Hello,

We sell toys online under our own brand. Next we want a remote-controlled robot that shoots: a humanoid that walks, glides and turns, with a dart launcher, a water-mist cannon, a shield and a handset. We plan on 100,000 sets a year, and a set without cells has to reach our warehouse for under 16 euros.

With either weapon on it and its arms down, the robot must stay within 420 mm high, 320 mm wide and 210 mm deep. The whole set may weigh 1.6 kg with cells. The robot runs on 9 V nominal, which suits our returns bench, from cells that any supermarket has. Our parcels must travel without dangerous-goods papers.

It should glide at 0.25 m/s or more on smooth indoor floors, and must not fall over as it walks. We want at least four darts between reloads. They should stick to a window, be at least 57 mm long, carry no more than 0.08 J and keep their tips under a 90 N pull. The cannon takes plain tap water, at least 5 ml, and nothing on it may get hot. A child swaps the weapons without tools.

Two robots in one room must each obey only their own handset. The robot should also make sounds, and react to a hand held 100 mm from its chest.

Most of our returns are toys that were forced. Children twist arms, legs and barrels, and hold wheels that want to turn. None of that may break it. The rest is shipping damage: a parcel falls 0.8 m more often than carriers admit.

It has to pass EN 71-1 and EN 62115.

Kind regards

## Design

**What the parcel and the child decide**

1. **Load cases.** I budget 0.95 kg for the robot and 1.2 kg for the set. For strength I put 1.2 kg, or 12 N, on the legs. The other cases are a 5 N push at the crown, a 90 N pull on anything a child can grip, and a held wheel, arm or barrel.

2. **Height.** The crown is at 370 mm, the hips at 174 mm and the shoulders at 284 mm. The launcher on the right shoulder then tops out at about 380 mm, under the 420 mm limit.

**Walking with both feet on the floor**

3. **Layout.** A robot that lifts its feet needs driven hips and knees. With legs 58 mm from the middle and wheels reaching 21 mm inward, it must also shift its weight 37 mm at each step. That costs motors and invites falls. Stiff legs on wheels are cheap, but only glide. I put one motor in each foot and leave hips and knees passive. Running the motors in turn makes it walk, and running both makes it glide. A foot rolls 35 mm while the other rests.

4. **Upright torso.** Thigh and hidden leg rod, both 50 mm between axes, form a parallelogram, so torso and sole stay level and no ankle joint is needed. The rod lies 12 mm ahead of the hip: its 5 mm pin and 1.7 mm of acetal then just fit the hip housing's 16.2 mm inner radius. Two eyes with 0.1 mm play give 0.2/12, about 1° of sway.

5. **Hip pin.** The 5 N push gives 5 × 196 / 12 / 2 = 41 N in each rod, 16.3 mm outside the hip block. That is 54 MPa in a 5 mm pin. Acetal yields near that, so the pin is steel, moulded into the block.

6. **Rocker.** A see-saw in the pelvis sends one leg back as the other goes forward, which keeps the torso between the feet. Its mast also swings the arms, without another motor.

7. **Foot drive.** Three spur stages give 42:1, so 8,000 rpm becomes 190 rpm, or 0.30 m/s on 30 mm tyres.

| Axis | Needs | Has |
|---|---|---|
| Wheels, per foot | 12 N × 5 % drag × 15 mm = 0.009 N m | 0.03 rated, 0.12 peak |
| Launcher drum | about 0.14 N m, estimated | 0.12 rated, 0.3 peak |
| Shoulder, holding a 0.1 kg weapon | 1 N × 60 mm = 0.06 N m | slips at about 0.45, estimated |

At 0.12 N m the axle gear's teeth carry 12.6 N. On a 3 mm face, with a form factor of 0.3, that is about 28 MPa; acetal yields at about 60. The rated torque gives 7 MPa, against about 25 for fatigue.

**Giving way when forced**

8. **Arms.** A rigid drive would break at the crank. An O-ring, squeezed 17 % between hub and shoulder, slips at about 3 N at the fist. Stops at 30° each way protect the leads.

9. **Wheels, barrels, shield.** A held wheel trips its motor's resettable fuse. The drum's driver clicks over at about 0.22 N m, between what cocking needs and what the motor can give. The shield snaps on and pulls off at about 20 N (estimates).

10. **Legs.** A slipped clutch would leave the legs out of step, so they have none. Keyed journals carry about 3 N m, too little for a forced leg, and slots stop the stride at 12°.

**Five darts from one spring**

11. **Drum.** A spring and trigger for each barrel multiplies parts. Instead, a gear motor turns five barrels past one striker, and five ramps cock it and drop it. On a 21 mm circle the barrels are 12.3 mm apart, which clears 11 mm suction cups. The drum parks half a step on, so that all five darts can be pushed home.

12. **Darts.** The striker's 7 mm stroke releases about 0.04 J by estimate. A dart is 58 − 7 + 12 = 63 mm long. Its soft cup is moulded round a 2.6 mm neck in the shaft, where 90 N gives 17 MPa. The soft cup is weaker: the neck's 7.3 mm² shoulder presses it with 12 MPa.

**Water beside electronics**

13. **Cold mist.** Heated fog is ruled out. A wick feeds a perforated piezo disc. The tank holds 30 × 15 × 18 mm less 1 ml of wick, about 7 ml. It is one moulding, so no seam crosses the seats of disc and plug; only its lid is welded. A partition keeps the board apart, and the shell has drain holes.

14. **Weapon plug.** Both weapons share a 16 × 11 mm plug. Chamfered corners let it in one way only, and sprung beads hold it.

**Power, radio and leads**

15. **Cells.** Lithium packs bring transport papers and a charger. A 9 V block cannot supply two motors at 0.25 A, a weapon at 0.2 A and 0.15 A of electronics. Six AA cells can. Both battery doors have captive screws.

16. **Control.** Infrared handsets would disturb each other, so the link is 2.4 GHz radio. Infrared serves only the chest sensor, where sleeves keep the emitters' stray light off the receiver.

17. **Leads.** They run through hollow hips, right shoulder and neck. Beside each journal's screw, a 4 × 5.2 mm way passes a two-pole plug, so the legs and the right arm arrive wired.

**How the pieces are made**

- **Housings, trims, upper arms, barrel block, tank:** ABS, injection moulded, 1.8 mm general wall, 1° draft and 2° on trim borders. The housings split into halves so that mechanisms can be laid in.
- **Gears, gearcases, wheels, hip blocks, cranks, rocker, rods, clutch hubs, drum driver, muzzle ring:** moulded acetal, as most of them mesh, or slide without bearings.
- **Striker:** moulded PA6, which slides well on acetal ramps.
- **Visor:** smoked PC. **Tyres and dart cups:** TPE. **Dart shafts:** PP.
- **Key mat and filler plug:** compression-moulded silicone. **Pipette:** blown LDPE.
- **Axles and hip pins:** headed steel wire, nickel plated. **Springs:** coiled wire.
- **Boards:** FR4, reflowed.
- **Bought:** motors, speaker, switch, piezo disc, wick, contacts, O-rings, gear pins, screws, lamps and sensors.

One upper arm half serves four places, one wheel eight, and one gearcase both feet.

**Assembly and service**

1. Load motor, gears and axle into each gearcase, close it, and press on the wheels.
2. Close each boot round its drive, idlers and leg rod, then each thigh round knee and hip.
3. Close each fist, then the forearm round fist and upper arm, then the shoulder round upper arm and crank.
4. Build the head, the torso back, both weapons and the handset.
5. Screw chest armour and belt plate to the torso front from inside. Then lay boards, rocker, legs, arms and head in it, plug in the leads, and close the back with eight screws.
6. Fit cells and door, then shield and weapon.

For service, the back comes off first. Its leads have loops, so it can lie open while plugged in.

**Check against the brief**

- **Size:** met, within 420 × 320 × 210 mm; about 390 mm high as the arm swings, 290 mm wide, and at full stride 181 mm deep over the feet, or about 190 mm with a loaded launcher tipped forward.
- **Mass:** to be weighed. The budget is 1.2 kg; thicker mouldings and nine alkaline cells could bring it to about 1.45 kg.
- **9 V, common cells, no lithium:** met; six alkaline AA cells give 6 × 1.5 = 9 V, and need no dangerous-goods papers.
- **Cost:** not costed; quotes must show whether it stays under 16 euros. Two motors for all body motion, shared mouldings and AA cells serve it.
- **Glide speed:** 0.30 m/s calculated at 9 V, against 0.25. Below about 7.5 V it falls short, so the gear ratio for worn cells has to be worked out and tested.
- **Turning:** not shown. Feet driven opposite ways first run the legs to their stops; whether the wheels then scrub round has to be tested.
- **Not falling:** to be tested. The wheels touch 64 mm ahead of and 34 mm behind each knee axis, with skids beyond them.
- **Darts:** number (five) and length (63 mm) met, against four and 57 mm; sticking, energy and 90 N pull to be tested, the pull once a wider shoulder or firmer cup is worked out.
- **Mist:** about 7 ml against 5, met; sealing and temperature to be tested.
- **Weapon swap without tools:** no tool needed; the pull that frees the beads isn't shown, and has to be worked out for a child's hand.
- **Radio, sounds and hand sensing:** to be tested. The controllers' programs, which must pair each robot with its handset, aren't in the model yet.
- **Forcing:** missed at legs and arms; wheels and barrels to be tested. On barrels twisted backward, a ramp's steep end catches the striker, and the driver can't spare it; what gives way there has to be worked out. The legs are the weak spot, at about 3 N m by estimate, while 90 N at the sole puts 90 × 0.174 = 15.7 N m on a hip. Before release, each leg needs a coupling, tried at 90 N, that lets go below 3 N m and catches again in one position only; how it spares the leg rod and the stop slot too has to be worked out. An arm forced past its stop loads the stop itself, with 90 × 150 / 15 = 900 N from the fist, too much for the ABS lug. The journal takes the counterforce, 900 + 90 = 990 N, so before release both shoulders need stops and journal seats that bear these loads; their size and material, and their room beside crank and clutch, have to be worked out. The model has neither the leg couplings nor these stops and seats yet.
- **0.8 m drop, EN 71-1, EN 62115:** to be tested. Shield and weapons can travel detached, in packing still to be designed.
- **Safe loading:** missed. The drum has no position sensor, so its parking depends on timing. Parked wrongly, or turned by hand through one click of its driver, it can fire at a child who is loading it. Before release it needs a parking switch, and a striker that barrels turned by hand cannot let off; how the switch's signal passes the two-pole weapon plug, and what holds the striker back, have to be worked out. The model has neither yet.
- **Launcher motor:** open; it briefly exceeds its rating at the top of each ramp, 0.14 against 0.12 N m, so it needs a softer spring or a stronger gear motor.

design.py (build123d, millimetres) builds the pieces and their assembly, and ends with product, the parts list, where each made piece names the folder of its shop programs. Part 1 of 4:

FILE: design.py
"""Remote-controlled toy robot with mist cannon, dart launcher, shield and handset."""
import math
from bisect import bisect
from collections import namedtuple
from functools import cache
from itertools import accumulate

from build123d import *


# A hull is a tuple of rows: level, from, to, depth above the parting, fullness (2 is an ellipse).
# An outline is a list of corners: x, y and a radius; of a symmetric one, only the half at +x is listed.

# ---------------------------------------------------------------- moulding
WALL = 1.8
DRAFT, SHUT = 1, 2  # on walls and bosses; on the borders of panels and trims
SUNK = 1.5  # how far a hull reaches below its parting
GAP = 0.15  # under and round a trim
TRIM = 1.7  # how far a trim stands above its shell
PIN_DRAFT = 0.6  # on bosses, ribs and core pins
WINDOW_DRAFT = 3  # round tall windows, where cavity and core shut on each other
GATE_ROOM = 0.45  # round a sunk trim, for the stub of its gate
RIB, PEG_D = 1.3, 3
BIG, SMALL, SHORT, COLLAR_D = (2.6, 8), (2.2, 6.5), (2.6, 6), 7  # tapping screws: diameter, length; the short one has a washer head

# ---------------------------------------------------------------- skeleton
LEG_X, HIP_Z, THIGH = 58, 174, 50
STRIDE, STRIDE_MOST = 10, 12
KNEE_Z = HIP_Z - THIGH * math.cos(math.radians(STRIDE))
STEP = round(4 * THIGH * math.sin(math.radians(STRIDE)))  # how far a foot rolls while the other rests
NECK_Z, NECK_D = 312, 36
SHOULDER_X, SHOULDER_Z, SHOULDER_TILT = 59.5, 284, 22  # middle of the face that the arm turns on
ARM_X, ARM_Z, ARM_TILT = 88, 291, 13  # the badge: origin of the arm's pieces

# ---------------------------------------------------------------- torso: x across, y up, z forward
TORSO = ((148, -20, 20, 16, 3), (160, -24, 24, 21.5, 3), (175, -31, 31, 25.5, 2.8), (190, -39.5, 39.5, 27.5, 2.4), (203, -43, 43, 28, 2.3), (215, -37.5, 37.5, 28.5, 2.2),
         (228, -43.5, 43.5, 32, 2.2), (240, -54, 54, 35, 2.2), (254, -62.5, 62.5, 38.5, 2.3), (270, -66.5, 66.5, 41.5, 2.4), (280, -66, 66, 40.5, 2.4),
         (289, -64, 64, 34.5, 2.5))
CHEST_DOME, CROTCH_Z, PLATE = 16.5, 151, 1.3  # PLATE: how far chest and pelvis stand above the waist
ARMOUR = [(19.5, 291.5, 3), (25, 298, 3), (26, 316), (46, 316), (47.5, 303, 3), (63.5, 263, 4), (72, 258), (58, 239), (50, 244.5, 3), (29, 244.5, 4), (21.5, 266, 5)]
STRAP = [(28, 318), (28.5, 297, 3), (31, 286.5, 3), (40.5, 286.5, 3), (44, 297, 3), (44, 318)]
BACK_ARMOUR = [(26, 301, 1.5), (26, 316), (45, 316), (45.5, 301, 1.5)]
STRAP_TOP = [(32, 319), (32, 298, 2), (41.5, 298, 2), (41.5, 319)]
BUCKLE = [(45, 248, 2), (54, 258, 2), (74, 254), (58.5, 237)]
BUCKLE_PANEL, ARMOUR_RIM = [(49, 248.5, 0.5), (54.5, 254.5, 0.5), (57.5, 251.5, 0.5), (52.5, 245.5, 0.5)], [(45, 296, 1), (49, 296, 1), (62, 263, 1), (57, 261, 1)]
CHEST_PLATE = [(12, 228.5, 12), (26, 233, 12), (80, 233), (80, 320)]
BELLY_BAND = [(13, 224), (20, 213, 3), (34, 218, 6), (54, 218.5), (56, 230.5), (27, 230.5, 10)]
PELVIS_PLATE = [(9, 224.5, 4), (19, 206, 5), (36, 210.5, 8), (56, 210.5), (56, 140)]
EMBLEM_SHIELD = [(10, 236, 8), (19, 246, 6), (14, 264, 4)]
COLLAR = [(18.8, 292), (14, 305, 3)]
BELT = [(8, 220.5, 1.5), (17, 199, 1), (42, 204, 2), (42, 192.5, 2), (21, 183.5, 2), (13, 162, 2), (7, 159.5, 1.5)]
GROIN = [(8, 220.5, 1.5), (17.3, 196.5, 2), (11.5, 162.5, 2), (7, 159.5, 1.5)]
GROIN_RIDGE = ((154, 26), (196.5, 41.5), (226, 35))
BELT_TAB = [(24.5, 188, 1.5), (39.5, 194.5, 1.5), (39.5, 201, 1.5), (27, 198.5, 1.5)]
PORT_Z, PORT_PITCH, PORT_FRONT, EMBLEM_Z = 279, 15, 47.5, 249.5
STUB_D, STUB_END = 36, 41.3

# ---------------------------------------------------------------- head: y up from the neck
HEAD = ((-2, -16.5, 16.5, 17, 2.1), (6, -22.5, 22.5, 23, 2.3), (14, -26, 26, 26, 2.5), (26, -27, 27, 27, 2.5), (35, -26.8, 26.8, 26, 2.4))
HEAD_DOME, FRAME = 21.5, 1.3
VISOR = [(0, 11.5, 90), (18, 13, 2), (19.3, 24, 50), (18.7, 33.8, 2), (0, 34.8, 90)]
FACE_FRAME = [(13, 3, 4), (22, 11, 4), (23, 36, 3), (16, 40, 4), (13, 48, 8), (11.5, 64)]
CREST = [(9, 12, 4), (11.5, 64)]
CHIN = [(9.5, 4, 1), (9.5, 7.5, 1), (6, 11, 1)]
BROW = [(5.5, 41, 2.5), (6, 50.5, 1.5)]
EAR_Y, EAR_D, EAR_STEM, EAR_AHEAD, EYE_Y, EYE_PITCH, EYE_D, BROW_Y = 25, 29, 9, 2.5, 23.5, 19, 10, 45

# ---------------------------------------------------------------- arm: u outward, v up the arm
SHOULDER = ((-37, -19, 19, 18.5, 2.2), (-24, -21, 22.5, 20.5, 2.5), (-4, -21.5, 23, 21, 3), (14, -20, 23, 20, 3.4), (22, -16, 20.5, 17.5, 3.4), (28, -9, 15, 12, 3))
SHOULDER_PLATE = [(-40, 13), (9, 15.5, 8), (15, 2, 10), (10, -13, 8), (-4, -14, 3), (-9, -18, 3), (-40, -18)]
SHOULDER_OUT, SHOULDER_FOOT = 25.5, -28
BADGE_D, BADGE_Z, CAP_D, CAP_V = 21, 20.6, 21, 4.5
INSERT = (-23, 9, 10.6)  # the top insert: from u, to u, half its depth
UPPER_W, UPPER_D, NOTCH_V, ELBOW_V, WRIST_V = 24.5, 21, -48, -66.5, -114
FOREARM = {1: ((-117, -18.5, 18.5, 22.5, 2.3), (-105, -19.5, 19.5, 24, 2.3), (-96, -21.5, 21.5, 26.5, 2.4), (-75, -22.5, 22.5, 27, 2.5), (-55, -21, 21, 24.5, 2.5),
               (-46, -19, 19, 22, 2.5)),
           -1: ((-117, -18.5, 18.5, 17, 2.3), (-105, -19.5, 19.5, 19, 2.3), (-96, -21.5, 21.5, 22.5, 2.4), (-75, -22.5, 22.5, 26.5, 2.5), (-55, -21, 21, 24.5, 2.5),
                (-46, -19, 19, 22, 2.5))}
FOREARM_DOME, ELBOW_D, ELBOW_U, WRIST_D = 11, 26, 32, 19
PALM = [(14, -115), (15, -134, 20), (13.5, -144.5, 3), (-3, -147.5), (-15.5, -140.5), (-17, -130), (-11.3, -115)]
HAND_BACK, KNUCKLE_DOME = ((-141, 5, 20.2, 17.3, 3), (-132, 4.5, 20.7, 18, 2.8), (-124, 4.5, 19.8, 17, 2.6), (-116, 4.5, 18, 14.8, 2.4)), 5.5
FINGER = [(14, -133), (14, -146.7), (-3, -150), (-17.5, -142), (-19, -131), (-11, -130), (-9.5, -137), (-2, -141), (7, -139.5), (7, -133)]
FOREARM_PLATE = {1: [(-32, -76), (-20, -76, 3), (-15.5, -70, 4), (-13.5, -47, 3), (-17, -30), (17, -30), (13.5, -47, 3), (15.5, -70, 4), (20, -76, 3), (32, -76),
                     (32, -89), (18.5, -89, 2), (13, -101, 2), (-13, -101, 2), (-18.5, -89, 2), (-32, -89)],
                 -1: [(-32, -76), (-20, -76, 3), (-15, -68, 4), (15, -68, 4), (20, -76, 3), (32, -76), (32, -89), (18.5, -89, 2), (13, -99, 2), (-13, -99, 2),
                      (-18.5, -89, 2), (-32, -89)]}
CUFF_PAD, ELBOW_TICKS = [(-32, -91.5), (-19.8, -91.5, 1), (-16.8, -99, 1), (-32, -99)], (10, 170, 250, 270, 290)
THUMB = (([(12, -116), (12, -128), (-3, -126), (-3, -116)], 19), ([(-2, -116.4), (-2, -128), (-11, -131), (-17, -123), (-10, -116.4)], 21.5),
         ([(-10, -130), (-16, -122.5), (-20, -131), (-18.5, -139), (-11, -136.5)], 20))
JAWS, JAW_W, JAW_TIP, BARB = 4, 6, 28.7, 0.23  # the shield's catches on the elbow disc
SHIELD_U, SHIELD_V, SHIELD_BOW = 37.5, -77, (170, 58)
SHIELD = [(0, -66), (10, -60), (21, -45, 30), (29, -25, 60), (32, -7), (35.5, -7), (34, 13), (35.5, 18), (28, 27), (25, 24), (13, 37), (13.5, 44), (0, 48.5, 25)]
SHIELD_FIELD = [(0, -53), (14.5, -40.5), (14.5, -36.5), (11.5, -35.5), (14, -16), (22, -8), (23, 9), (17, 19), (21, 25), (12, 35)]
SHIELD_WING = [(24, -8.6), (34.6, -6.2), (33.2, 13), (34.6, 17.8), (28, 26), (19.6, 18.6), (25, 9.3)]
SHIELD_FIN = [(8, -57.5), (11.5, -61, 0.5), (25, -44.5, 0.5), (20, -41)]
SHIELD_KEY = [(0, -44), (7, -37), (8.5, -14.5), (16, -5, 10), (16, 6, 10), (10, 14), (14.5, 20), (11, 26)]
SHIELD_CREST = [(6, 10), (12.8, 43.5), (0, 47.6, 25)]
SHIELD_BLADE = [(0, -40.5), (3.5, -36), (4.2, -9)]
SHIELD_PLUME = [(2.5, 9), (3, 25), (7, 28), (8, 39), (0, 41.5, 15)]

# ---------------------------------------------------------------- leg: x backward, y up, z to the side
THIGH_ROWS = {1: ((-60, -38, 21, 30, 2.6), (-42, -38, 21, 30, 2.6), (-30, -35.5, 21, 28, 2.5), (-14, -30, 21, 23, 2.4), (0, -24.5, 20, 19.5, 2.4)),
              -1: ((-60, -38, 21, 28.5, 2.6), (-42, -38, 21, 28.5, 2.6), (-30, -35.5, 21, 28, 2.5), (-14, -30, 21, 26, 2.4), (0, -24.5, 20, 24, 2.4))}
THIGH_DOME, THIGH_FLAT = 20, 16
KNEE_CAP = ((-76, -42, 10, 18, 2), (-62, -47.5, 10, 21, 2), (-48, -49, 10, 23, 2), (-36, -45.5, 10, 20.5, 2), (-22, -37.5, 10, 15, 2))
KNEE_CAP_EDGE = [(-60, -25.5), (-20, -26.5), (-20, -74), (-60, -74)]
THIGH_HEM = [(-60, -90), (-60, -67.5), (-42, -66.5, 4), (-31.5, -49), (-7, -48), (30, -42), (30, -90)]
KNEE_D, KNEE_OUT, KNEE_PIVOT, HIP_LEAN = 18, 33, 9.1, 17
TONGUE, TONGUE_H = [(-21, 108), (9, 108), (9, 134, 8), (-21, 131, 6)], 19  # the shin's top, inside the thigh
KNEE_SEAT, KNEE_FLOAT = TONGUE_H + 0.5, 0.3  # the floor of the shin's recess under each knee disc; end play at each side
HIP_COVER = [(-17, 16, 8), (9, 16, 8), (15, -4, 10), (10, -31, 7), (-6, -31, 7), (-18.5, -8, 10)]
COVER_DIMPLE = (1.5, -26, 4.5)
SHIN = ((46, -33, 24, 30, 2.4), (66, -35.5, 27, 32, 2.3), (90, -39, 30, 33, 2.2), (110, -38, 26, 31.5, 2.2), (128, -34, 18, 29, 2.3))
FOOT = ((-71, -40, 40, 39.5, 2.5), (-55, -46, 46, 41.5, 2.9), (-36, -54, 54, 42, 3.2), (-10, -59, 59, 42, 3.2), (14, -63, 63, 42, 3.1), (34, -54, 54, 40.5, 3),
        (48, -45, 45, 38, 3))
TOE_DOME, HEEL_DOME, SOLE_Z, FOOT_RISE = 25, 15, 4, 1.5
INSTEP = [(-61, 25), (-66, 38, 30), (-70, 50), (-36, 68), (3, 68), (-15, 45, 40), (-25, 28)]
INSTEP_Z = 17
SHIN_HEM = [(-50, 80), (-37, 93, 10), (-23, 117, 2), (-8, 120), (10, 121), (35, 118), (35, 150), (-50, 150)]
SHIN_PLATE = ((48, -34.8, 0, 13, 3), (66, -37.3, 0, 15.5, 3), (90, -40.6, 0, 19, 3), (118, -38, 0, 20, 3))
FOOT_FRAME = [(-68, -10), (-73, 25, 40), (-82, 52), (-70, 60), (-30, 75), (6, 80), (26, 75), (36, 40, 40), (37, 25), (75, 25), (75, -10)]
TOE_RIBS = ((-45, 52), (-53, 48))
TOE_LINE, SOLE_LINE = [(-67.3, 39), (-66.1, 39), (-69.6, 50), (-70.8, 50)], [(-27, 27.2), (38, 24.4), (38, 25.6), (-27, 28.4)]
SKIDS = (-93, 54)  # under toe and heel, against rocking
ANKLE_AT, CALF_NOTCHES = (12, 34), [(15, 72.5), (16, 76.5), (16, 80.5), (15, 84.5)]

# ---------------------------------------------------------------- inside
TORSO_BACK = (16, 21, 23, 22, 20, 20, 22.5, 25, 27, 27.5, 27, 24)  # depth behind the parting, row by row
TORSO_SCREWS = [(s * x, y, z) for s in (1, -1) for x, y, z in ((11, 158.5, 2), (32, 202, 2), (37, 232, 2), (54.5, 258, 2))]
ARMOUR_SCREWS, BELT_PEGS, STRAP_PEG = [(s * 34, 266) for s in (1, -1)], [(s * 23, 193.5) for s in (1, -1)], (36, 303.3)
BELT_SCREW = (0, 190, 21.5)
JOURNAL_D, JOURNAL_FLATS, JOURNAL_SEAT, PLAY = 12, 8.4, 6, 0.3  # hollow hip and shoulder journals; the flats carry 3 N m
JOURNAL_SCREW, PLUG_WAY = (-2.7, 0), (0.1, 4.1, 2.6)  # beside the screw, a way (from, to, half its width) that passes a two-pole JST ZH plug
EYE_PLAY, HIP_PLAY, KNEE_PLAY, HIP_GRIP = 0.1, 0.2, 0.35, 0.02  # these set the torso's free pitch: 1 degree on its feet, 3 when lifted
SPIGOT_D, NECK_TURN = 16, 30  # the spigot takes an O-ring 16 x 1.5
NECK_CORD, NECK_FLANGE = 1.5, -3.75  # an O-ring over the flange draws the head down on the neck, and holds it where it is turned
ROD_OFFSET, ROD_PIN_D, ROD_T = 12, 5, 4  # the leg rod lies this far ahead of hip and knee
HIP_PIN_L, HIP_PIN_FOOT = 36, 2.5  # the rod's steel pin is moulded into the hip block, from this level up
HIP_BLOCK = [(-16.2, -4, 3.8), (-7, -4.2, 0.6), (-7, -7.8, 1.5), (-1, -8, 0), (8, -8, 6), (8, 8, 6), (-1, 8, 0), (-7, 7.8, 1.5), (-7, 4.2, 0.6), (-16.2, 4, 3.8)]
STUB_WALL = 2.8  # the block's square shoulders bear on this end wall of the pelvis
HIP_FLANGE_X, FORK_X, FORK_T = 25.5, 19, 3.5
ROCKER_Y, ROCKER_T, ROCKER_BALL = 11.5, 3, 7
ROCKER_REACH, ROCKER_PINS, ROCKER_PIN_D = FORK_X + FORK_T / 2, (4.6, 36), 5.2
CRANK_S, CRANK_R, CRANK_BALL, CRANK_T, CRANK_HUB = -17.5, 14.6, 5, 5.6, 4.7  # lever of the shoulder crank: along the axis from the face, radius
ARM_ROD_T, CLUTCH_D, CLUTCH_S = 3.2, 24, 2.9  # the clutch hub's flange, and its place along the axis
CLUTCH_RING, CLUTCH_BORE = (15, 2), 18.5  # O-ring 15 x 2, squeezed by 17 %: the arm slips at about 0.45 N m
ARM_STOP, ARM_LUG = 30, (12.5, 18, 4.5)  # a lug on the shoulder (from, to, half its width) meets the ends of a notch in the torso
CELL_D, CELL_L, CELL_PITCH, CONTACT_T, SPRING_L, DIMPLE = 14.3, 50.3, 14.8, 0.8, 3.6, 1  # AA cells, IEC R6
CONTACT_SLOT, CHEEK_H, PIP_GAP, SPRING_GAP = 1, 10, 6.2, 8.8  # each contact stands in a slot behind cheeks, with a gap for a cell's pip or for its spring
CHEEK = CONTACT_T + DIMPLE + 0.5  # the cheeks hold the flat end of a reversed cell off the dimple
TAB_SLOT, LANCE = 1.2, 0.4  # each contact's tab passes the bay's floor, and a lance on it catches underneath
BAY_L, BAY_DEEP = CELL_L + 2 * CONTACT_T + SPRING_L + DIMPLE, 14.7
BAY = {6: (269, 15), 3: (0, 3)}  # cells: the bay's middle and its floor, in torso and handset
DOOR_T, DOOR_GRIP, DOOR_END, DOOR_TONGUE = 2.4, 1.6, BAY_L / 2 + 2, (21, 2.6, 1.3)  # the tongue of the robot's door: half its width, its length and thickness
DOOR_SCREWS = {6: [(-26, -1), (26, -1)], 3: [(0, -1), (0, 1)]}  # x, and which end of the bay
DOOR_SCREW, DOOR_INSERT, RETAINER = (3, 10), (4, 4), (5.2, 0.5)  # M3 in a brass insert; a washer on the thread keeps the screw in the door
DOOR_WELL, DOOR_BOSS = (5.6, 4.5), 8.6  # the washer rises in this well until the screw is out of its insert
SPEAKER_AT, SPEAKER_D, SWITCH_AT, SWITCH_PITCH = (0, 213, 15), 28, (0, 180, 14.5), 19
BOARD_T, LEAD, SWITCH_THROW = 1.6, 4, 4  # LEAD: how high a lamp stands on its leads
MAIN_AT, MAIN_HOLES = (0, 250, 25.5), [(-22, 14), (22, 14), (0, -14)]
MAIN_BOARD = [(-37, -4, 1.5), (-27, -18, 1.5), (27, -18, 1.5), (27, 18, 1.5), (-37, 18, 1.5)]
CHEST_AT, CHEST_SIZE, CHEST_HOLES, RECEIVER_LEADS = (0, PORT_Z, 29.5), (56, 14), [(-24, 0), (24, 0)], -5.2
EMITTER_SLEEVE = (5.5, 6.5, 13)  # bore, outside, length: from the board into the armour's port
PORT_TUBES = [(0, 6.2, 5.6), *((s * PORT_PITCH, 7.3, 7) for s in (1, -1))]  # x, the tube's bore, and the hole in the chest
EYE_AT, EYE_SIZE, EYE_HOLES = (0, 32, 8), (28, 31), [(-8.5, 8), (8.5, 8)]
PLUGS = {"battery": (-14, 13.8), "eyes": (13.5, 14.5), "chest": (14.5, 9), "module": (23.3, 7.5), "left motor": (-7, -14.3), "right motor": (7, -14.3),
         "speaker": (-12, -8.5),
         "chest board": (-10.5, -4.5), "eye board": (0, -5), "mist supply": (6.5, -9), "piezo": (-5.5, -9), "handset cells": (-12.5, 16)}  # on their boards
# Screws: x, y, and the level at which the boss ends.
HEAD_SCREWS, HEAD_FLAT, CHIN_PEGS = [(-13.5, 8, 2), (13.5, 8, 2), (-17, 38, 2), (17, 38, 2)], 25, [(-5.5, 6.8), (5.5, 6.8)]
SHOULDER_SCREWS, FOREARM_SCREWS, FIST_SCREWS = [(-11, -13.5, 2), (14, -9, 2), (15, 12, 2)], [(0, -54, 4), (11, -97, 4)], [(-1.5, -134, 0)]
MOUNT_U, MOUNT_V, INSERT_T, PLUG, DROOP = -4, 23.2, 2.2, (16, 11, 8), 7  # PLUG: long, wide, deep; the cannon points down by DROOP
PLUG_KEY, SEAL_SQUEEZE, VENT_D = 1.5, 0.55, 0.5  # chamfers that let a module go in one way only; on the piezo's ring; in the filler plug
SOCKET_V = MOUNT_V - PLUG[2] - 2.3  # where the module's pins meet the contacts
THIGH_SCREWS, COVER_PEGS = [(-22.5, -15, 3), (10, -28, 5), (0, -THIGH, 12)], [(-2.5, -22), (5, -20)]
BOOT_SCREWS = [(-85, 14, 10), (-30.5, 93, 2), (-37, 48, 14), (24, 52, 14), (17, 106, 6), (54, 16, 14)]
INSTEP_PEGS, ANKLE_PEGS = [(-52, 32), (-28, 37)], [(12, 28), (12, 40)]
MODULE, BACKLASH, SHIFT = 0.5, 0.12, 0.35  # SHIFT: profile shift of the pinions
MOTOR_TEETH, WHEEL_TEETH, PINION_TEETH, AXLE_TEETH = 10, 40, 12, 38  # three spur stages in each foot, 42 : 1
RATIO = WHEEL_TEETH / MOTOR_TEETH * WHEEL_TEETH / PINION_TEETH * AXLE_TEETH / PINION_TEETH
TYRE_D, WHEEL_D, WHEEL_W, HUB_L, AXLE_D, AXLE_L = 30, 24, 8, 13.7, 3, 42
AXLE_SEAT, AXLE_COLLAR = 3.5, (4.8, 0.9)  # the gear clears the wheels' knurls on its way to its own seat, and stops on the collar
AXLE_AT, IDLER_AT, CLIMB = (34, TYRE_D / 2), (-64, WHEEL_D / 2), 150  # CLIMB: direction from the axle to the gear that drives it
LAST_STAGE = MODULE * (PINION_TEETH + AXLE_TEETH) / 2
SECOND_AT = (AXLE_AT[0] + LAST_STAGE * math.cos(math.radians(CLIMB)), AXLE_AT[1] + LAST_STAGE * math.sin(math.radians(CLIMB)))
FIRST_AT = (SECOND_AT[0] - MODULE * (PINION_TEETH + WHEEL_TEETH) / 2, SECOND_AT[1])
MOTOR_AT = (FIRST_AT[0] - MODULE * (MOTOR_TEETH + WHEEL_TEETH) / 2, SECOND_AT[1])
GEAR_Z, GEAR_W, GEAR_STEP, GEAR_PIN, ROD_PIN = -4.6, 2.6, 3.2, (2, 16), (3, 32)
PINION_Z, AXLE_GEAR_Z, MOTOR_SHAFT, PINION_HOLE = GEAR_Z - 0.3, GEAR_Z + 2 * GEAR_STEP, 9.5, 6.7  # a motor goes into its case with the pinion on
CASE = [(-23, 8.5, 4), (22.5, 8.5, 2), (27.5, 3.3, 5), (45.8, 3.3, 11), (45.8, 38, 7), (-23, 38, 4)]
CASE_H, CASE_WALL, CASE_SCREWS, CASE_PEGS = 7, 1.4, [(-16.5, 15, 0), (38.5, 31.5, 0)], [(-18, 33), (22, 34.5)]
WHEEL_WINDOWS = ((AXLE_AT[0], 13.5, HUB_L + CASE_H + 1.5), (IDLER_AT[0], 12, HUB_L + 0.5))  # in the sole: middle, half length, half width

# ---------------------------------------------------------------- modules: x backward, y up, z to the side
MIST_Y, MIST_D, MIST_FRONT, NOZZLE_D, NOZZLE_END, FILLER_X, FILLER_Y = 21, 29, -66, 26, -77, -8, 42
MIST_HOOD = [(-68.5, 40, 1), (-50, 40), (-47, 42), (0, 42), (3, 43.5), (14, 43.5, 2), (18.5, 28, 3), (14, 12, 3), (-20, 12), (-23, 20), (-38, 20), (-42, 16),
             (-56, 16, 2), (-64, 30, 2)]
MIST_SCREWS, MIST_DISC = [(4.5, 37.3, 0), (-30, 35.5, 0), (-12, 8.3, 0)], (-5.5, 21, 25)
MIST_FOOT_TOP, GUN_FOOT_TOP = 15, 24  # each foot runs up into its module's body
TANK, TANK_H, WICK_D, WICK_L, PIEZO_D, PIEZO_T, PIEZO_X = (-22, 14, 11, 32), 10.5, 7, 62, 19, 3.6, -61
TANK_WALL, FILLER_D, DRIP_RIM = 1.5, 8, (14.5, 1.2)  # the rim laps the shells, and sheds an overflow outside them
DIRECTOR, PARTITION_X, DRAINS = 0.4, -27.5, (-61.5, -24.6)  # the lid's welding ridge; the wall before the board's dry room; drain holes
MIST_BOARD_AT, MIST_BOARD_SIZE, WICK_SPRING = (-42.5, 27.2), (24, 25), (6, 0.3, TANK[2] + DIRECTOR - TANK_WALL - PIEZO_X - PIEZO_T - WICK_L)
GUN_Y, GUN_FRONT, RING_D, BARRELS, BARREL_PCD, BARREL_D, BARREL_END, DRUM_BACK = 39, -55, 36, 5, 21, 7.4, -62, -30
GUN_PADS = [([(-31, 37, 2), (-8, 37, 2), (-8, 55, 2), (-31, 55, 2)], 29.5), ([(6, 42, 2), (34, 42, 2), (38, 58, 2), (6, 58, 2)], 30.5),
            ([(2, 22, 2), (27, 22, 2), (27, 31, 2), (2, 31, 2)], 29), ([(-49, 41, 2), (-27, 39, 2), (-27, 53, 2), (-49, 51, 2)], 28.6)]
GUN_MARKS = [([(9, 24.5, 0.5), (23, 24.5, 0.5), (23, 28.5, 0.5), (6, 28.5, 0.5)], 28.3), ([(16.5, 45), (17.9, 45), (22.9, 55), (21.5, 55)], 29.8),
             ([(-45.5, 43.5), (-44, 43.5), (-44, 48.5), (-45.5, 48.5)], 27.9)]  # sunk into the pads: outline and floor
GUN_SCREWS = [(-17, 19.5, 2), (39, 30, 6), (37, 57, 3), (3, 9, 0)]
DART_D, DART_L, CUP_D, CUP_L, CUP_SEAT, NOTCH = 4, 58, 11, 12, 7, (7, 10, 3)  # NOTCH: from, to, diameter
DRUM_WEB, RAMP_Z, DART_TAIL = 18, 7, 5  # from the barrels' rear ends: web and ramps forward, a loaded dart's tail backward
GEARMOTOR_X, STRIKER, STRIKER_T, STROKE = -10, (-4, 9, 18.5), 3, 7  # STRIKER: its back, bottom and top
STRIKER_SPRING, RAMP = (7, 0.7, 26), (6, 65)  # outside, wire, length with the striker down; the angles between which a ramp rises
DRUM_PARK = 180 / BARRELS  # the drum rests with the striker half cocked between two barrels, so that all five darts go home
STRIKER_LIFT = round((STROKE + 0.3) * (DRUM_PARK + math.degrees(math.asin(STRIKER_T / (RING_D - 4.1))) - RAMP[0]) / (RAMP[1] - RAMP[0]) - 0.3, 2)
GEARMOTOR_L, GEARMOTOR_SHAFT, GEARMOTOR_TAGS = 24, 9.3, 4.3  # N20
DRIVER_D, DRIVER_WALL, DRIVER_ROOT, DRIVER_SEAT, DETENTS, DETENT = 11, 1.4, -6.5, 12.5, 10, 0.8  # the drum's slip clutch
DETENT_FOOT = 7  # half the angle that a ridge of the clutch spans at its foot

# ---------------------------------------------------------------- handset and pipette
HANDSET = [(0, 47.5, 20), (14, 46.5, 10), (29, 39, 3), (30.5, 34, 1), (41, 38, 4), (53, 32, 4), (58, 15, 10), (64, -20, 5), (52, -36, 4), (31, -39, 2), (22, -48, 3)]
HANDSET_TOP, HANDSET_BOTTOM, KEY_TOP, HANDSET_BOARD_Z = 11.5, BAY[3][1] + BAY_DEEP, 15, 2.6
KEY_MAT = [(27, -33.5, 1), (27, -24), (34, -23, 1), (34, -6), (50, -6, 2), (50, 20, 2), (25, 20, 2), (25, 2)]
HANDSET_PANEL = [(20, 3, 2), (25, 10, 3), (27, 36, 2), (13, 43, 3)]
HANDSET_APRON = [(19, -44, 2), (44, -14, 3), (41, -10, 1)]
HANDSET_GRIP = [(30, -30, 5), (50, -28, 5), (54, -17, 5), (48, 26, 5), (30, 28, 5)]
HANDSET_GROOVES = ([(5, 5.5), (18, 5.5), (23.5, 28), (22, 28), (17.5, 11), (7, 11)], [(12.5, 14), (13.7, 14), (17.2, 28), (16, 28)],
                   [(15, 14), (16.2, 14), (19.7, 28), (18.5, 28)])
KEY_MAT_FEET = [(48, 18), (48, -4), (27, 18), (32, -11), (14, -32), (7, -11)]
FUNCTION_KEYS = [(x, y) for y, row in ((-4, (-15, 0, 15)), (-18, (-27, -13.5, 0, 13.5, 27)), (-28.5, (-20.5, -7, 7, 20.5))) for x in row]
ARROW_KEYS = [(-37.5, 13, 0), (-37.5, 1, 180), (31, 8, 90), (44, 8, 270)]
KEY = [(3.5, -3.2, 1), (5.3, 0, 1), (3.5, 3.2, 1)]
HANDSET_LINE, HANDSET_DOTS, HANDSET_STUDS = [(45, -12.5), (58.5, -9.5), (58.5, -8.5), (45, -11.5)], [(0, 40), (0, 24)], [(-19.5, 35.5), (19.5, 35.5)]
ARROW = [(-8.5, -4, 1), (8.5, -4, 1), (8.5, -0.5, 1), (0, 5, 1.5), (-8.5, -0.5, 1)]
HANDSET_SCREWS = [(s * x, y, 0) for s in (1, -1) for x, y in ((44, 28), (52, -23))]
HANDSET_BOARD = [(36, -35, 2), (36, -12, 2), (51, -8, 2), (51, 21, 2)]
HANDSET_HOLES = [(-19, 12), (19, 12), (-31, -28.5), (31, -28.5)]
GRIP_RISE, BESIDE_X = 4.5, 235
PIPETTE_D, PIPETTE_L, PIPETTE_TIP, PIPETTE_WALL, FOLDS = 26, 112, 7, 0.7, 5

# ---------------------------------------------------------------- features
# A moulded shell is drawn as it lies in its mould: parting at z = 0, pull along +z.
# It is a skin (what the cavity forms) less a room (what the core forms).
CUT, COMMON = Mode.SUBTRACT, Mode.INTERSECT
BACK, HAND = Plane.XY, Plane.YZ  # mirrors: the half behind the parting, and the right hand
Form = namedtuple("Form", "skin room proud wells", defaults=((), ()))  # proud: what stands below the parting; wells: screw holes from outside


def sin(angle):
    return math.sin(math.radians(angle))


def cos(angle):
    return math.cos(math.radians(angle))


def tan(angle):
    return math.tan(math.radians(angle))


def polar(radius, angle, x=0, y=0):
    return x + radius * cos(angle), y + radius * sin(angle)


def flipped(points):
    return [(-p[0], *p[1:]) for p in reversed(points)]


def symmetric(points):
    """A whole outline from its half at +x."""
    return [*points, *flipped([p for p in points if p[0]])]


def rect(x0, y0, x1, y1, r=0):
    return [(x0, y0, r), (x1, y0, r), (x1, y1, r), (x0, y1, r)]


def moved(points, x, y, angle=0):
    return [(x + p[0] * cos(angle) - p[1] * sin(angle), y + p[0] * sin(angle) + p[1] * cos(angle), *p[2:]) for p in points]


def outline(points, z=0, inset=0):
    """A closed wire through corners (x, y) or (x, y, radius), drawn in by inset. One corner alone is a circle."""
    if len(points) == 1:
        return Wire.make_circle(points[0][2] - inset, Plane((*points[0][:2], z)))
    if sum(a[0] * b[1] - a[1] * b[0] for a, b in zip(points, [*points[1:], points[0]])) < 0:
        points = points[::-1]
    spots, bends = [Vector(p[0], p[1], z) for p in points], []
    for k, (corner, here) in enumerate(zip(points, spots)):
        come, go = (here - spots[k - 1]).normalized(), (spots[(k + 1) % len(spots)] - here).normalized()
        turn = math.atan2(come.cross(go).Z, come.dot(go))
        inward = Vector(-come.Y - go.Y, come.X + go.X).normalized()
        here += inward * (inset / math.cos(turn / 2))
        if len(corner) < 3 or not corner[2]:
            bends.append([here])
            continue
        r = max(corner[2] - math.copysign(1, turn) * inset, 0.15)
        reach = r * math.tan(abs(turn) / 2)
        bends.append([here - come * reach, here + inward * math.copysign(r / math.cos(turn / 2) - r, turn), here + go * reach])
    edges = []
    for bend, after in zip(bends, [*bends[1:], bends[0]]):
        edges += [Edge.make_three_point_arc(*bend)] if len(bend) > 1 else []
        edges.append(Edge.make_line(bend[-1], after[0]))
    return Wire(edges)


def pad(points, wide, narrow, draft=DRAFT, inset=0, bevel=0, true_at=None):
    """An outline extruded from z = wide to z = narrow with draft; bevel (or its width and height) chamfers the narrow end."""
    way, true_at = math.copysign(1, narrow - wide), wide if true_at is None else true_at
    across, high = bevel if isinstance(bevel, tuple) else (bevel, bevel)
    levels = [(wide, 0), (narrow - way * high, 0), (narrow, across)] if bevel else [(wide, 0), (narrow, 0)]
    return Solid.make_loft([outline(points, z, inset + more + way * (z - true_at) * tan(draft)) for z, more in levels], ruled=True)


def fence(points, at, top=60, inset=0):
    """The drafted border of a raised panel or of a trim, true to its outline at height at."""
    return pad(points, -4, top, SHUT, inset, true_at=at)


def block(x0, y0, z0, x1, y1, z1):
    return Solid.make_box(abs(x1 - x0), abs(y1 - y0), abs(z1 - z0), Plane((min(x0, x1), min(y0, y1), min(z0, z1))))


def turned(profile, x=0, y=0, z=0, axis=(0, 0, 1)):
    """A solid of revolution: its profile is closed along the axis."""
    return hoop([*([(0, profile[0][1])] if profile[0][0] else []), *profile, *([(0, profile[-1][1])] if profile[-1][0] else [])], x, y, z, axis)


def hoop(profile, x=0, y=0, z=0, axis=(0, 0, 1)):
    """A closed profile of (radius, height) or (radius, height, corner radius) revolved about an axis through x, y, z."""
    solid = Solid.revolve(Plane.XZ * Face(outline(profile)), 360, Axis.Z)
    return Plane((x, y, z), x_dir=(0, 0, -1) if axis[2] == 0 else (1, 0, 0), z_dir=axis) * solid


def post(x, y, d, wide, narrow, draft=DRAFT, true_at=None):
    """A round boss or pin that tapers from z = wide to z = narrow; d holds at true_at, or else at the narrow end."""
    way, true_at = math.copysign(1, narrow - wide), narrow if true_at is None else true_at
    return turned([(d / 2 + way * (true_at - z) * tan(draft), z) for z in sorted((wide, narrow))], x, y)


def rod(x, y, d, z0, z1):
    return post(x, y, d, z0, z1, 0)


def section(t, a, b, h, n, lean, sunk):
    """A superellipse across a hull at t: from a to b at the parting and h high. n: 2 an ellipse, 4 nearly square."""
    mid, half = (a + b) / 2, (b - a) / 2
    lean = min(lean * h, 0.3 * half)
    turns = [k * math.pi / 200 for k in range(201)]
    rise = [math.sin(v) ** (2 / n) if 0 < k < 200 else 0 for k, v in enumerate(turns)]
    fine = [(mid + (half - lean * r) * math.copysign(abs(math.cos(v)) ** (2 / n), math.cos(v)), h * r - sunk) for v, r in zip(turns, rise)]
    run = [0, *accumulate(math.dist(p, q) for p, q in zip(fine, fine[1:]))]
    spots = [(bisect(run, s := run[-1] * k / 12) - 1, s) for k in range(1, 12)]
    inner = [[p + (q - p) * (s - run[i]) / (run[i + 1] - run[i]) for p, q in zip(fine[i], fine[i + 1])] for i, s in spots]
    points = [Vector(u, t, z) for u, z in (fine[0], *inner, fine[-1])]
    ways = [Vector(-lean, 0, way * h).normalized() * (run[-1] / 12) for way in (1, -1)]
    return Wire([Edge.make_spline(points, ways, parameters=list(range(13)), scale=False), Edge.make_line(points[-1], points[0])])


@cache
def hull(rows, grow=0, start=0, end=0, barrel=False, count=20):
    """A smooth half body along y through rows (y, x0, x1, height, fullness), grown by grow. It reaches a little below the parting.
    start, end: the depth of a dome that closes that end; barrel: the dome keeps its width."""
    rows = [(t, a, b, h + SUNK, n) for t, a, b, h, n in rows]
    for way, depth in ((-1, start), (1, end)):
        t, a, b, h, n = rows[-(way > 0)]
        dome = [(t + way * depth * sin(v), *((a + b) / 2 + s * (b - a) / 2 * (0.85 + 0.15 * cos(v) if barrel else cos(v)) for s in (-1, 1)), h * cos(v), n)
                for v in (25, 45, 62, 76, 87) if depth]
        rows = rows + dome if way > 0 else dome[::-1] + rows
    steps = [math.hypot(q[0] - p[0], max(abs(v - u) for u, v in zip(p[1:4], q[1:4]))) for p, q in zip(rows, rows[1:])]
    rates = [[(v - u) / h for u, v in zip(p, q)] for p, q, h in zip(rows, rows[1:], steps)]
    slopes = [rates[0], *([2 * p * q / (p + q) if p * q > 0 else 0 for p, q in zip(u, v)] for u, v in zip(rates, rates[1:])), rates[-1]]

    def row(s):
        k = 0
        while k < len(steps) - 1 and s > steps[k]:
            s, k = s - steps[k], k + 1
        f, h = s / steps[k], steps[k]
        return [(1 + 2 * f) * (1 - f) ** 2 * u + f * (1 - f) ** 2 * h * p + f * f * (3 - 2 * f) * v + f * f * (f - 1) * h * q
                for u, v, p, q in zip(rows[k], rows[k + 1], slopes[k], slopes[k + 1])]

    wires, total = [], sum(steps)
    for i in range(count):
        s = total * (i / (count - 1) - 0.06 * sin(360 * i / (count - 1)))  # sections lie closer toward the ends
        (t, a, b, h, n), before, after = row(s), row(max(s - 2, 0)), row(min(s + 2, total))
        tilts = [math.atan2(way * (after[k] - before[k]), after[0] - before[0]) for k, way in ((1, -1), (2, 1), (3, 1))]
        t -= grow * math.sin(max(tilts, key=abs))
        a, b, h = (v + way * grow * math.cos(tilt) for v, way, tilt in zip((a, b, h), (-1, 1, 1), tilts))
        wires.append(section(t, a, b, h + 0.02 * grow, n, tan(DRAFT), SUNK + 0.02 * grow))
    return Solid.make_loft(wires)


def lengthwise(solid):
    """Turns a hull so that its rows run along x and their x0, x1 become -y."""
    return Rot(0, 0, -90) * solid


def below(z=0):
    return block(-400, -400, z - 90, 400, 500, z)


def other_hand(solid, about=Plane.YZ):
    return solid.mirror(about)


def pair(solids):
    return [*solids, *map(other_hand, solids)]


def relief(surface, *borders):
    """Panels: what the borders cut out of a grown hull."""
    return [solid for border in borders for solid in (surface & border).solids()]


def recess(surface, points, at, low):
    """A sunk panel or a line in a curved skin, down to the surface of a smaller hull; true to its outline at height at."""
    return pad(points, 60, low, true_at=at).cut(surface).solids()


def shell(form, *mirrors):
    """The moulding of a form, mirrored for the other side or hand."""
    piece = hollowed(form)
    for plane in mirrors:
        piece = piece.mirror(plane)
    return piece


@cache
def hollowed(form):
    with BuildPart() as piece:
        add(form.skin)
        add(form.room, mode=CUT)
        add(below(), mode=CUT)
        if form.proud:
            add(list(form.proud))
        if form.wells:
            add(list(form.wells), mode=CUT)
    return piece.part


def disc(x, y, d):
    """A round outline for pads and fences."""
    return [(x, y, d / 2)]


def height(solid, x, y):
    """Where a body's top lies over x, y."""
    return max(hit.Z for hit, _ in solid.find_intersection_points(Axis((x, y, -50), (0, 0, 1))))


def rib(x0, y0, x1, y1, low=-4, high=55):
    """A rib that hangs from the wall down to low."""
    return pad(rect(x0, y0, x1, y1), high, low, PIN_DRAFT, true_at=max(low, 0))


def tube(x, y, d, hole, low, high=50):
    """A hollow boss that hangs from the wall down to low."""
    return hoop([(hole / 2, low), (d / 2, low), (d / 2 + (high - low) * tan(DRAFT), high), (hole / 2 - (high - low) * tan(PIN_DRAFT), high)], x, y)


def bosses(spots, screw=BIG):
    """Bosses with pilot holes of 0.8 d; spots are x, y and the level of the boss's end."""
    return [tube(x, y, round(2.1 * screw[0], 1), round(0.8 * screw[0], 1), z) for x, y, z in spots]


def wells(spots, screw=BIG):
    """What meets those bosses from the other half: sleeves, their ends (cupped, to locate the boss) and the holes for the screws."""
    cup, head = round(2.1 * screw[0], 1) / 2 + 0.12, 0.95 * screw[0] + 0.25
    sleeves = [post(x, y, 2 * cup + 2.8, 55, -4 if z > -1 else -z, true_at=0) for x, y, z in spots]
    ends = [turned([(0, -z), (cup, -z), (cup + 0.1, -z - 1.5), (cup + 1.05, -z - 1.5), (cup + 1.05 + (z + 2) * tan(DRAFT), 0.5)], x, y) for x, y, z in spots if z > -1]
    holes = [turned([(screw[0] / 2 + 0.1, -z), (screw[0] / 2 + 0.16, WALL - z), (head, WALL - z), (head + 60 * tan(DRAFT), 60 - z)], x, y) for x, y, z in spots]
    return sleeves, tuple(ends), tuple(holes)


def halves(skin, room, spots, welled, screw=BIG, extra=()):
    """The form of one half of a screwed housing: with the wells, or with the bosses."""
    sleeves, ends, holes = wells(spots, screw) if welled else (bosses(spots, screw), (), ())
    with BuildPart() as hollow:
        add(room)
        add(sleeves, mode=CUT)
    return Form(skin, hollow.part, ends, (*holes, *extra))


def pegs(surface, spots, deep=3):
    """Pegs under a trim, that pass through the wall of its shell."""
    return [post(x, y, PEG_D - 0.1, 55, height(surface, x, y) - deep, PIN_DRAFT, true_at=height(surface, x, y)) for x, y in spots]


def peg_holes(surface, spots, deep=8):
    return [post(x, y, PEG_D + 0.1, height(surface, x, y) - deep, height(surface, x, y) + 4, PIN_DRAFT, true_at=height(surface, x, y)) for x, y in spots]


def lying(profile, x=0, y=0):
    """A profile revolved about an axis along x in the parting."""
    return turned(profile, x, y, axis=(1, 0, 0))


def upright(profile, x=0, y=0):
    """A profile revolved about an axis along y in the parting."""
    return turned(profile, x, y, axis=(0, 1, 0))


def bore(d, start, end):
    return [(d / 2, start), (d / 2, end)]


def gear_outline(teeth, shift):
    """Involute teeth of 20 degrees, the first one on +x."""
    pitch = MODULE * teeth / 2
    base, root, tip = pitch * cos(20), pitch - (1.25 - shift) * MODULE, pitch + (1 + shift) * MODULE
    involute = lambda r: math.degrees(math.tan(angle := math.acos(min(base / r, 1))) - angle)
    half = lambda r: math.degrees((math.pi * MODULE / 4 + shift * MODULE * tan(20) - BACKLASH / 4) / pitch) + involute(pitch) - involute(r)
    low, edges = max(base, root), []
    for k in range(teeth):
        at = lambda r, way, step=0: polar(r, 360 * (k + step) / teeth + way * half(r))
        rising, falling = ([at(r, way) for r in (low, (low + tip) / 2, tip)] for way in (-1, 1))
        edges += [Edge.make_three_point_arc(*rising), Edge.make_line(rising[2], falling[2]), Edge.make_three_point_arc(*falling[::-1])]
        gap = [falling[0], at(root, 1), at(root, -1, 1), at(low, -1, 1)] if root < base else [falling[0], at(low, -1, 1)]
        edges += [Edge.make_line(p, q) for p, q in zip(gap, gap[1:])]
    return Face(Wire(edges))


# ---------------------------------------------------------------- the walking linkage
ROCKER_ANGLE, ROCKER_MOST = (math.degrees(math.asin(ROCKER_Y * tan(angle) / ROCKER_REACH)) for angle in (STRIDE, STRIDE_MOST))


def rocker_pin(hand, angle=ROCKER_ANGLE):
    """An arm rod's lower end: x, z of the robot. hand: 1 left, -1 right."""
    return moved([(hand * ROCKER_PINS[0], ROCKER_PINS[1])], 0, HIP_Z, angle)[0]


def crank_ball(hand, angle):
    """An arm rod's upper end, with the shoulder crank turned forward by angle."""
    x, z = moved([(CRANK_S, CRANK_R * sin(angle))], SHOULDER_X, SHOULDER_Z, SHOULDER_TILT)[0]
    return hand * x, z


ARM_ROD_L = math.dist(rocker_pin(1, 0), crank_ball(1, 0))


def crank_angle(hand, rocker=ROCKER_ANGLE):
    return min((k / 20 for k in range(-400, 400)), key=lambda angle: abs(math.dist(rocker_pin(hand, rocker), crank_ball(hand, angle)) - ARM_ROD_L))


CRANK_ANGLE, ARM_MOST = {hand: crank_angle(hand) for hand in (1, -1)}, [crank_angle(hand, ROCKER_MOST) for hand in (1, -1)]
ARM_SWING = {1: -3, -1: 3}


# ---------------------------------------------------------------- torso and head
def torso_hull(side, grow=0):
    return hull(tuple((t, a, b, h if side > 0 else back, n) for (t, a, b, h, n), back in zip(TORSO, TORSO_BACK)), grow, 0, CHEST_DOME, True, 28)


def door_screws(cells):
    y, floor = BAY[cells]
    return [(x, y + end * (DOOR_END + 3), floor + BAY_DEEP) for x, end in DOOR_SCREWS[cells]]


def door_wells(cells):
    """Under each door screw: the well for its retaining washer, and the hole for its insert."""
    (wide, deep), (d, long) = DOOR_WELL, DOOR_INSERT
    return [turned([(d / 2 - 0.05, -deep - long - 1.5), (d / 2 + 0.01, -deep), (wide / 2, -deep), (wide / 2 + 0.1, 1)], *spot) for spot in door_screws(cells)]


def cell_x(cells, k):
    return ((cells - 1) / 2 - k) * CELL_PITCH


def minus_end(k):
    """The end of the bay at which cell k has its flat end."""
    return 2 * (k % 2) - 1

def bay_cheeks(cells, end):
    """Before one end wall: the cheeks between the cells, and the webs that tie them to the wall between two contacts."""
    y, floor = BAY[cells]
    wall, gap = y + end * BAY_L / 2, lambda k: (SPRING_GAP if minus_end(k) == end else PIP_GAP) / 2
    cheeks = [rect(cell_x(cells, k) + gap(k), wall - end * CONTACT_SLOT, cell_x(cells, k - 1) - gap(k - 1), wall - end * CHEEK) for k in range(cells + 1)]
    webs = [rect(cell_x(cells, k - 0.5) - 0.6, wall + end, cell_x(cells, k - 0.5) + 0.6, wall - end * 1.5) for k in range(1, cells) if minus_end(k) != end]
    return [pad(points, floor - 1, floor + CHEEK_H, PIN_DRAFT, true_at=floor) for points in cheeks + webs]


def bay_pocket(cells):
    """A bay for AA cells: ribs between them, a slot for each contact, and a slot in the floor for its tab."""
    (y, floor), half, reach = BAY[cells], cells * CELL_PITCH / 2, BAY_L / 2 - CHEEK + 0.5
    with BuildPart() as pocket:
        add(pad(rect(-half, y - BAY_L / 2, half, y + BAY_L / 2), floor + BAY_DEEP + 4, floor, PIN_DRAFT, true_at=floor))
        add([block(cell_x(cells, k - 0.5) - 0.75, y - reach, floor - 1, cell_x(cells, k - 0.5) + 0.75, y + reach, floor + 3) for k in range(1, cells)], mode=CUT)
        add(bay_cheeks(cells, -1) + bay_cheeks(cells, 1), mode=CUT)
        add([block(x - 1.7, y + way * (BAY_L / 2 - 0.02), floor + 1, x + 1.7, y + way * (BAY_L / 2 - TAB_SLOT), floor - WALL) for x, way in bay_tabs(cells)])
    return pocket.part


def bay_tabs(cells):
    """Under each spring, and under the single dimple at the end of the chain: x, and which end of the bay."""
    return [*((cell_x(cells, k), minus_end(k)) for k in range(cells)), (cell_x(cells, cells - 1), -minus_end(cells - 1))]


def bay_walls(cells):
    (y, floor), half = BAY[cells], cells * CELL_PITCH / 2
    return [pad(rect(-half, y - BAY_L / 2, half, y + BAY_L / 2), 50, floor - WALL, PIN_DRAFT, -WALL, true_at=floor),
            *(post(x, v, DOOR_BOSS - 0.6, 50, floor + 3.4) for x, v, _ in door_screws(cells))]


def door_seat():
    """On the torso's back: the bay's rim, a boss for each door screw, and the keeper of the door's tongue."""
    (y, floor), half, (wide, long, thick) = BAY[6], 3 * CELL_PITCH + 2, DOOR_TONGUE
    top, edge = floor + BAY_DEEP, y + DOOR_END
    keeper = pad(rect(-wide - 2, edge - 3, wide + 2, edge + long + 2.1, 1), 0, top + thick + 1.5, true_at=top)
    return [pad(rect(-half, y - DOOR_END, half, edge, 2), 0, top, true_at=top), *(post(u, v, DOOR_BOSS, 0, top) for u, v, _ in door_screws(6)),
            keeper.cut(pad(rect(-half, y, half, edge + 0.2), top + 5, top, WINDOW_DRAFT, true_at=top))]


def tongue_room():
    (y, floor), (wide, long, thick) = BAY[6], DOOR_TONGUE
    top, edge = floor + BAY_DEEP, y + DOOR_END
    return pad(rect(-wide - 0.2, edge, wide + 0.2, edge + long + 0.3), 0, top + thick + 0.1, PIN_DRAFT, true_at=top)


def shoulder_face():
    """On the torso: x along the left arm's axis, from the face that it turns on."""
    return Pos(SHOULDER_X, SHOULDER_Z) * Rot(0, 0, SHOULDER_TILT)


def shoulder_box():
    """Three ribs: the crank's collar bears on the first, and the others tie that to the shoulder face."""
    start, half = CRANK_S + CRANK_HUB + PLAY, JOURNAL_D / 2 + 0.7
    return rib(start, -half - RIB, -0.8, half + RIB).cut(pad(rect(start + 1.6, -half, 3, half), -5, 60, PIN_DRAFT, true_at=0))


def stop_notch():
    """In the shoulder face: the room that the arm's lug swings in."""
    inner, outer, half = ARM_LUG
    top = inner * sin(ARM_STOP) + half * cos(ARM_STOP)
    return Plane.YZ * pad([(8.2, -2), (8.4, top), (15.4, top), *(polar(outer + 0.5, angle) for angle in (20, 7)), (outer + 0.55, -2)], -3, 2, 0)


def torso_ends(inset=0):
    """What is cut off a torso hull: under the crotch, and beyond the shoulder faces."""
    return [pad(rect(-60, 120, 60, CROTCH_Z + inset), 60, -5, true_at=0), *pair([shoulder_face() * pad(rect(-inset, -45, 40, 50), 60, -5, true_at=0)])]


def hip_stubs(wall=0, end_wall=0):
    return pair([lying(bore(STUB_D - 2 * wall, 15 - wall, 50), 0, HIP_Z) & pad(rect(0, HIP_Z - 25, STUB_END - end_wall, HIP_Z + 25), -20, 25, WINDOW_DRAFT, true_at=0)])


def torso_plates(side, inset=0):
    return relief(torso_hull(side, PLATE - inset), fence(symmetric(CHEST_PLATE), 25, inset=inset), fence(symmetric(PELVIS_PLATE), 25, inset=inset))


@cache
def torso_skin(side):
    with BuildPart() as skin:
        add(torso_hull(side))
        add(torso_plates(side) + pair(relief(torso_hull(side, 1), fence(BELLY_BAND, 18))))
        if side > 0:
            add(relief(torso_hull(side, PLATE + 1), fence(symmetric(EMBLEM_SHIELD), 38), fence(symmetric(COLLAR), 28)))
            add([pad(moved(rect(12, -2, 15.6, 2), 0, EMBLEM_Z, angle), 33, 42, bevel=0.4) for angle in (225, 315)])
            add(turned([(13.5, 30), (13, 41.5), (11.8, 42.7), (10.2, 42.7), (9.8, 43.8), (0, 44.1)], 0, EMBLEM_Z))
        else:
            add(door_seat())
        add(upright([(NECK_D / 2 + 2, 295), (NECK_D / 2, NECK_Z - 0.6), (0, NECK_Z - 0.2)]))
        add(hip_stubs())
        add(torso_ends(), mode=CUT)
    return skin.part


def door_outline(cells):
    """The bay's rim, with an ear for each screw."""
    (y, _), half = BAY[cells], cells * CELL_PITCH / 2 + 2
    ear = lambda x, end: [(x + end * u, y + end * (DOOR_END + v), r) for u, v, r in ((8.5, 0, 0), (3.6, 7.6, 2.5), (-3.6, 7.6, 2.5), (-8.5, 0, 0))]
    edge = lambda end: [(end * half, y + end * DOOR_END, 2), *(corner for x, at in DOOR_SCREWS[cells] if at == end for corner in ear(x, end)),
                        (-end * half, y + end * DOOR_END, 2)]
    return edge(-1) + edge(1)


def armour_seat():
    return height(torso_hull(1, PLATE), *ARMOUR_SCREWS[0]) - 7


@cache
def torso_form(side):
    seats = [(x, y, -armour_seat() + WALL) for x, y in ARMOUR_SCREWS] + [(*BELT_SCREW[:2], WALL - BELT_SCREW[2])]
    with BuildPart() as room:
        add(torso_hull(side, -WALL))
        add(torso_plates(side, WALL))
        add(torso_ends(WALL), mode=CUT)
        add([upright([(NECK_D / 2 - WALL, 294), (NECK_D / 2 - WALL, NECK_Z - 2.7), (0, NECK_Z - 2.4)]), *hip_stubs(WALL, STUB_WALL)])
        # ribs: a groove for each hip block's flange; the inner bearing of each shoulder, boxed to its face
        add(pair([rib(HIP_FLANGE_X - 0.15 - RIB, HIP_Z - 13, HIP_FLANGE_X - 0.15, HIP_Z + 13, high=30),
                  rib(HIP_FLANGE_X + 2.35, HIP_Z - 13, HIP_FLANGE_X + 3.85, HIP_Z + 13, high=30)]), mode=CUT)
        add(pair([shoulder_face() * shoulder_box()]), mode=CUT)
        if side > 0:
            add(post(0, EMBLEM_Z, 18, 30, 41.6))
            add(bosses([(MAIN_AT[0] + x, MAIN_AT[1] + y, MAIN_AT[2]) for x, y in MAIN_HOLES] + [(x, PORT_Z + y, CHEST_AT[2] + BOARD_T) for x, y in CHEST_HOLES], SMALL),
                mode=CUT)
            add([tube(0, HIP_Z, 7.6, 2.1, ROCKER_Y - ROCKER_T / 2 - 0.2).cut(tube(0, HIP_Z, 9, ROCKER_PIN_D + 0.07, 5, ROCKER_Y + ROCKER_T / 2 + 0.2)),
                 *(tube(x, PORT_Z, d + 2.4, d, 35.5) for x, d, _ in PORT_TUBES)], mode=CUT)
            add(pair([rib(3.5, PORT_Z - 6, 3.5 + RIB, PORT_Z + 6, CHEST_AT[2] + BOARD_T + 0.3)]), mode=CUT)  # baffles between emitters and receiver
            add([post(x, y, 8.4, 55, -z, PIN_DRAFT) for x, y, z in seats], mode=CUT)
            add([rib(-RIB / 2, HIP_Z + s * 2.8, RIB / 2, HIP_Z + s * 10, ROCKER_Y + ROCKER_T / 2 + 0.6) for s in (1, -1)], mode=CUT)
            # the neck's stops, and a rib over each arm rod that keeps it on its ball
            add(pair([rib(10.1, NECK_Z - 6.5, 12.3, NECK_Z - 2, 8, 25), rib(35.5, 271.8, 45, 271.8 + RIB, ROCKER_Y + ROCKER_T / 2 + ARM_ROD_T + 2 * PLAY)]), mode=CUT)
            add([post(x, PORT_Z, d, 33, 50, PIN_DRAFT, true_at=40) for x, _, d in PORT_TUBES] + peg_holes(torso_hull(1, PLATE), BELT_PEGS))
        else:
            add([*bay_walls(6), tube(*SPEAKER_AT[:2], SPEAKER_D + 3, SPEAKER_D + 0.3, SPEAKER_AT[2] - 3)], mode=CUT)
            add([tube(*SPEAKER_AT[:2], SPEAKER_D + 1, SPEAKER_D - 2.5, SPEAKER_AT[2]), *bosses([(s * SWITCH_PITCH / 2, *SWITCH_AT[1:]) for s in (1, -1)], SMALL)],
                mode=CUT)
            add([pad(rect(-w, SPEAKER_AT[1] + y - 0.9, w, SPEAKER_AT[1] + y + 0.9, 0.7), 14, 26, true_at=20) for y, w in ((-8, 7), (-4, 10), (0, 11), (4, 10), (8, 7))])
            add([pad(rect(-4.2, SWITCH_AT[1] - 2.2, 4.2, SWITCH_AT[1] + 2.2, 0.5), 15, 28, true_at=23),
                 *peg_holes(torso_hull(-1, PLATE), [STRAP_PEG, *flipped([STRAP_PEG])], 16), tongue_room()])
        # half holes: neck, shoulders, and the seats that grip the hip blocks without play
        hip_hole = Plane.YZ * pad([(y, side * -x, r) for x, y, r in HIP_BLOCK], 20, 45, PIN_DRAFT, HIP_GRIP, true_at=HIP_FLANGE_X)
        add([upright(bore(SPIGOT_D + PLAY, NECK_Z - 5, NECK_Z + 2)), *pair([shoulder_face() * lying(bore(JOURNAL_D + PLAY, CRANK_S, 3)), Pos(0, HIP_Z) * hip_hole,
                shoulder_face() * stop_notch()])])
    if side > 0:
        cups = [turned([(1.4, -z), (1.43, WALL - z), (2.9, WALL - z), (3.2, 30 - z)], x, y) for x, y, z in seats]
        return halves(torso_skin(side), room.part, TORSO_SCREWS, False, extra=cups)
    return halves(torso_skin(side), room.part, TORSO_SCREWS, True, extra=[bay_pocket(6), *door_wells(6)])


def make_torso_front():
    return shell(torso_form(1))


def make_torso_back():
    return shell(torso_form(-1), BACK)


def door(cells, tongue=False):
    (y, _), (wide, long, thick), reach = BAY[cells], DOOR_TONGUE, BAY_L / 2 - 1.2
    with BuildPart() as piece:
        add(pad(door_outline(cells), 0, DOOR_T, bevel=0.6))
        add([pad(rect(cell_x(cells, k - 0.5) - 0.6, y - reach + (long + 0.2) * tongue, cell_x(cells, k - 0.5) + 0.6, y + reach), 0.5, -2.5) for k in range(1, cells)])
        if tongue:
            add(pad(rect(-wide, y + DOOR_END - 2, wide, y + DOOR_END + long, 1), 0, thick, bevel=0.4))
        with Locations(*[(x, v, DOOR_T) for x, v, _ in door_screws(cells)]):
            CounterBoreHole(DOOR_SCREW[0] / 2 + 0.15, 3, DOOR_T - DOOR_GRIP)
    return piece.part


def make_battery_door():
    return door(6, tongue=True)
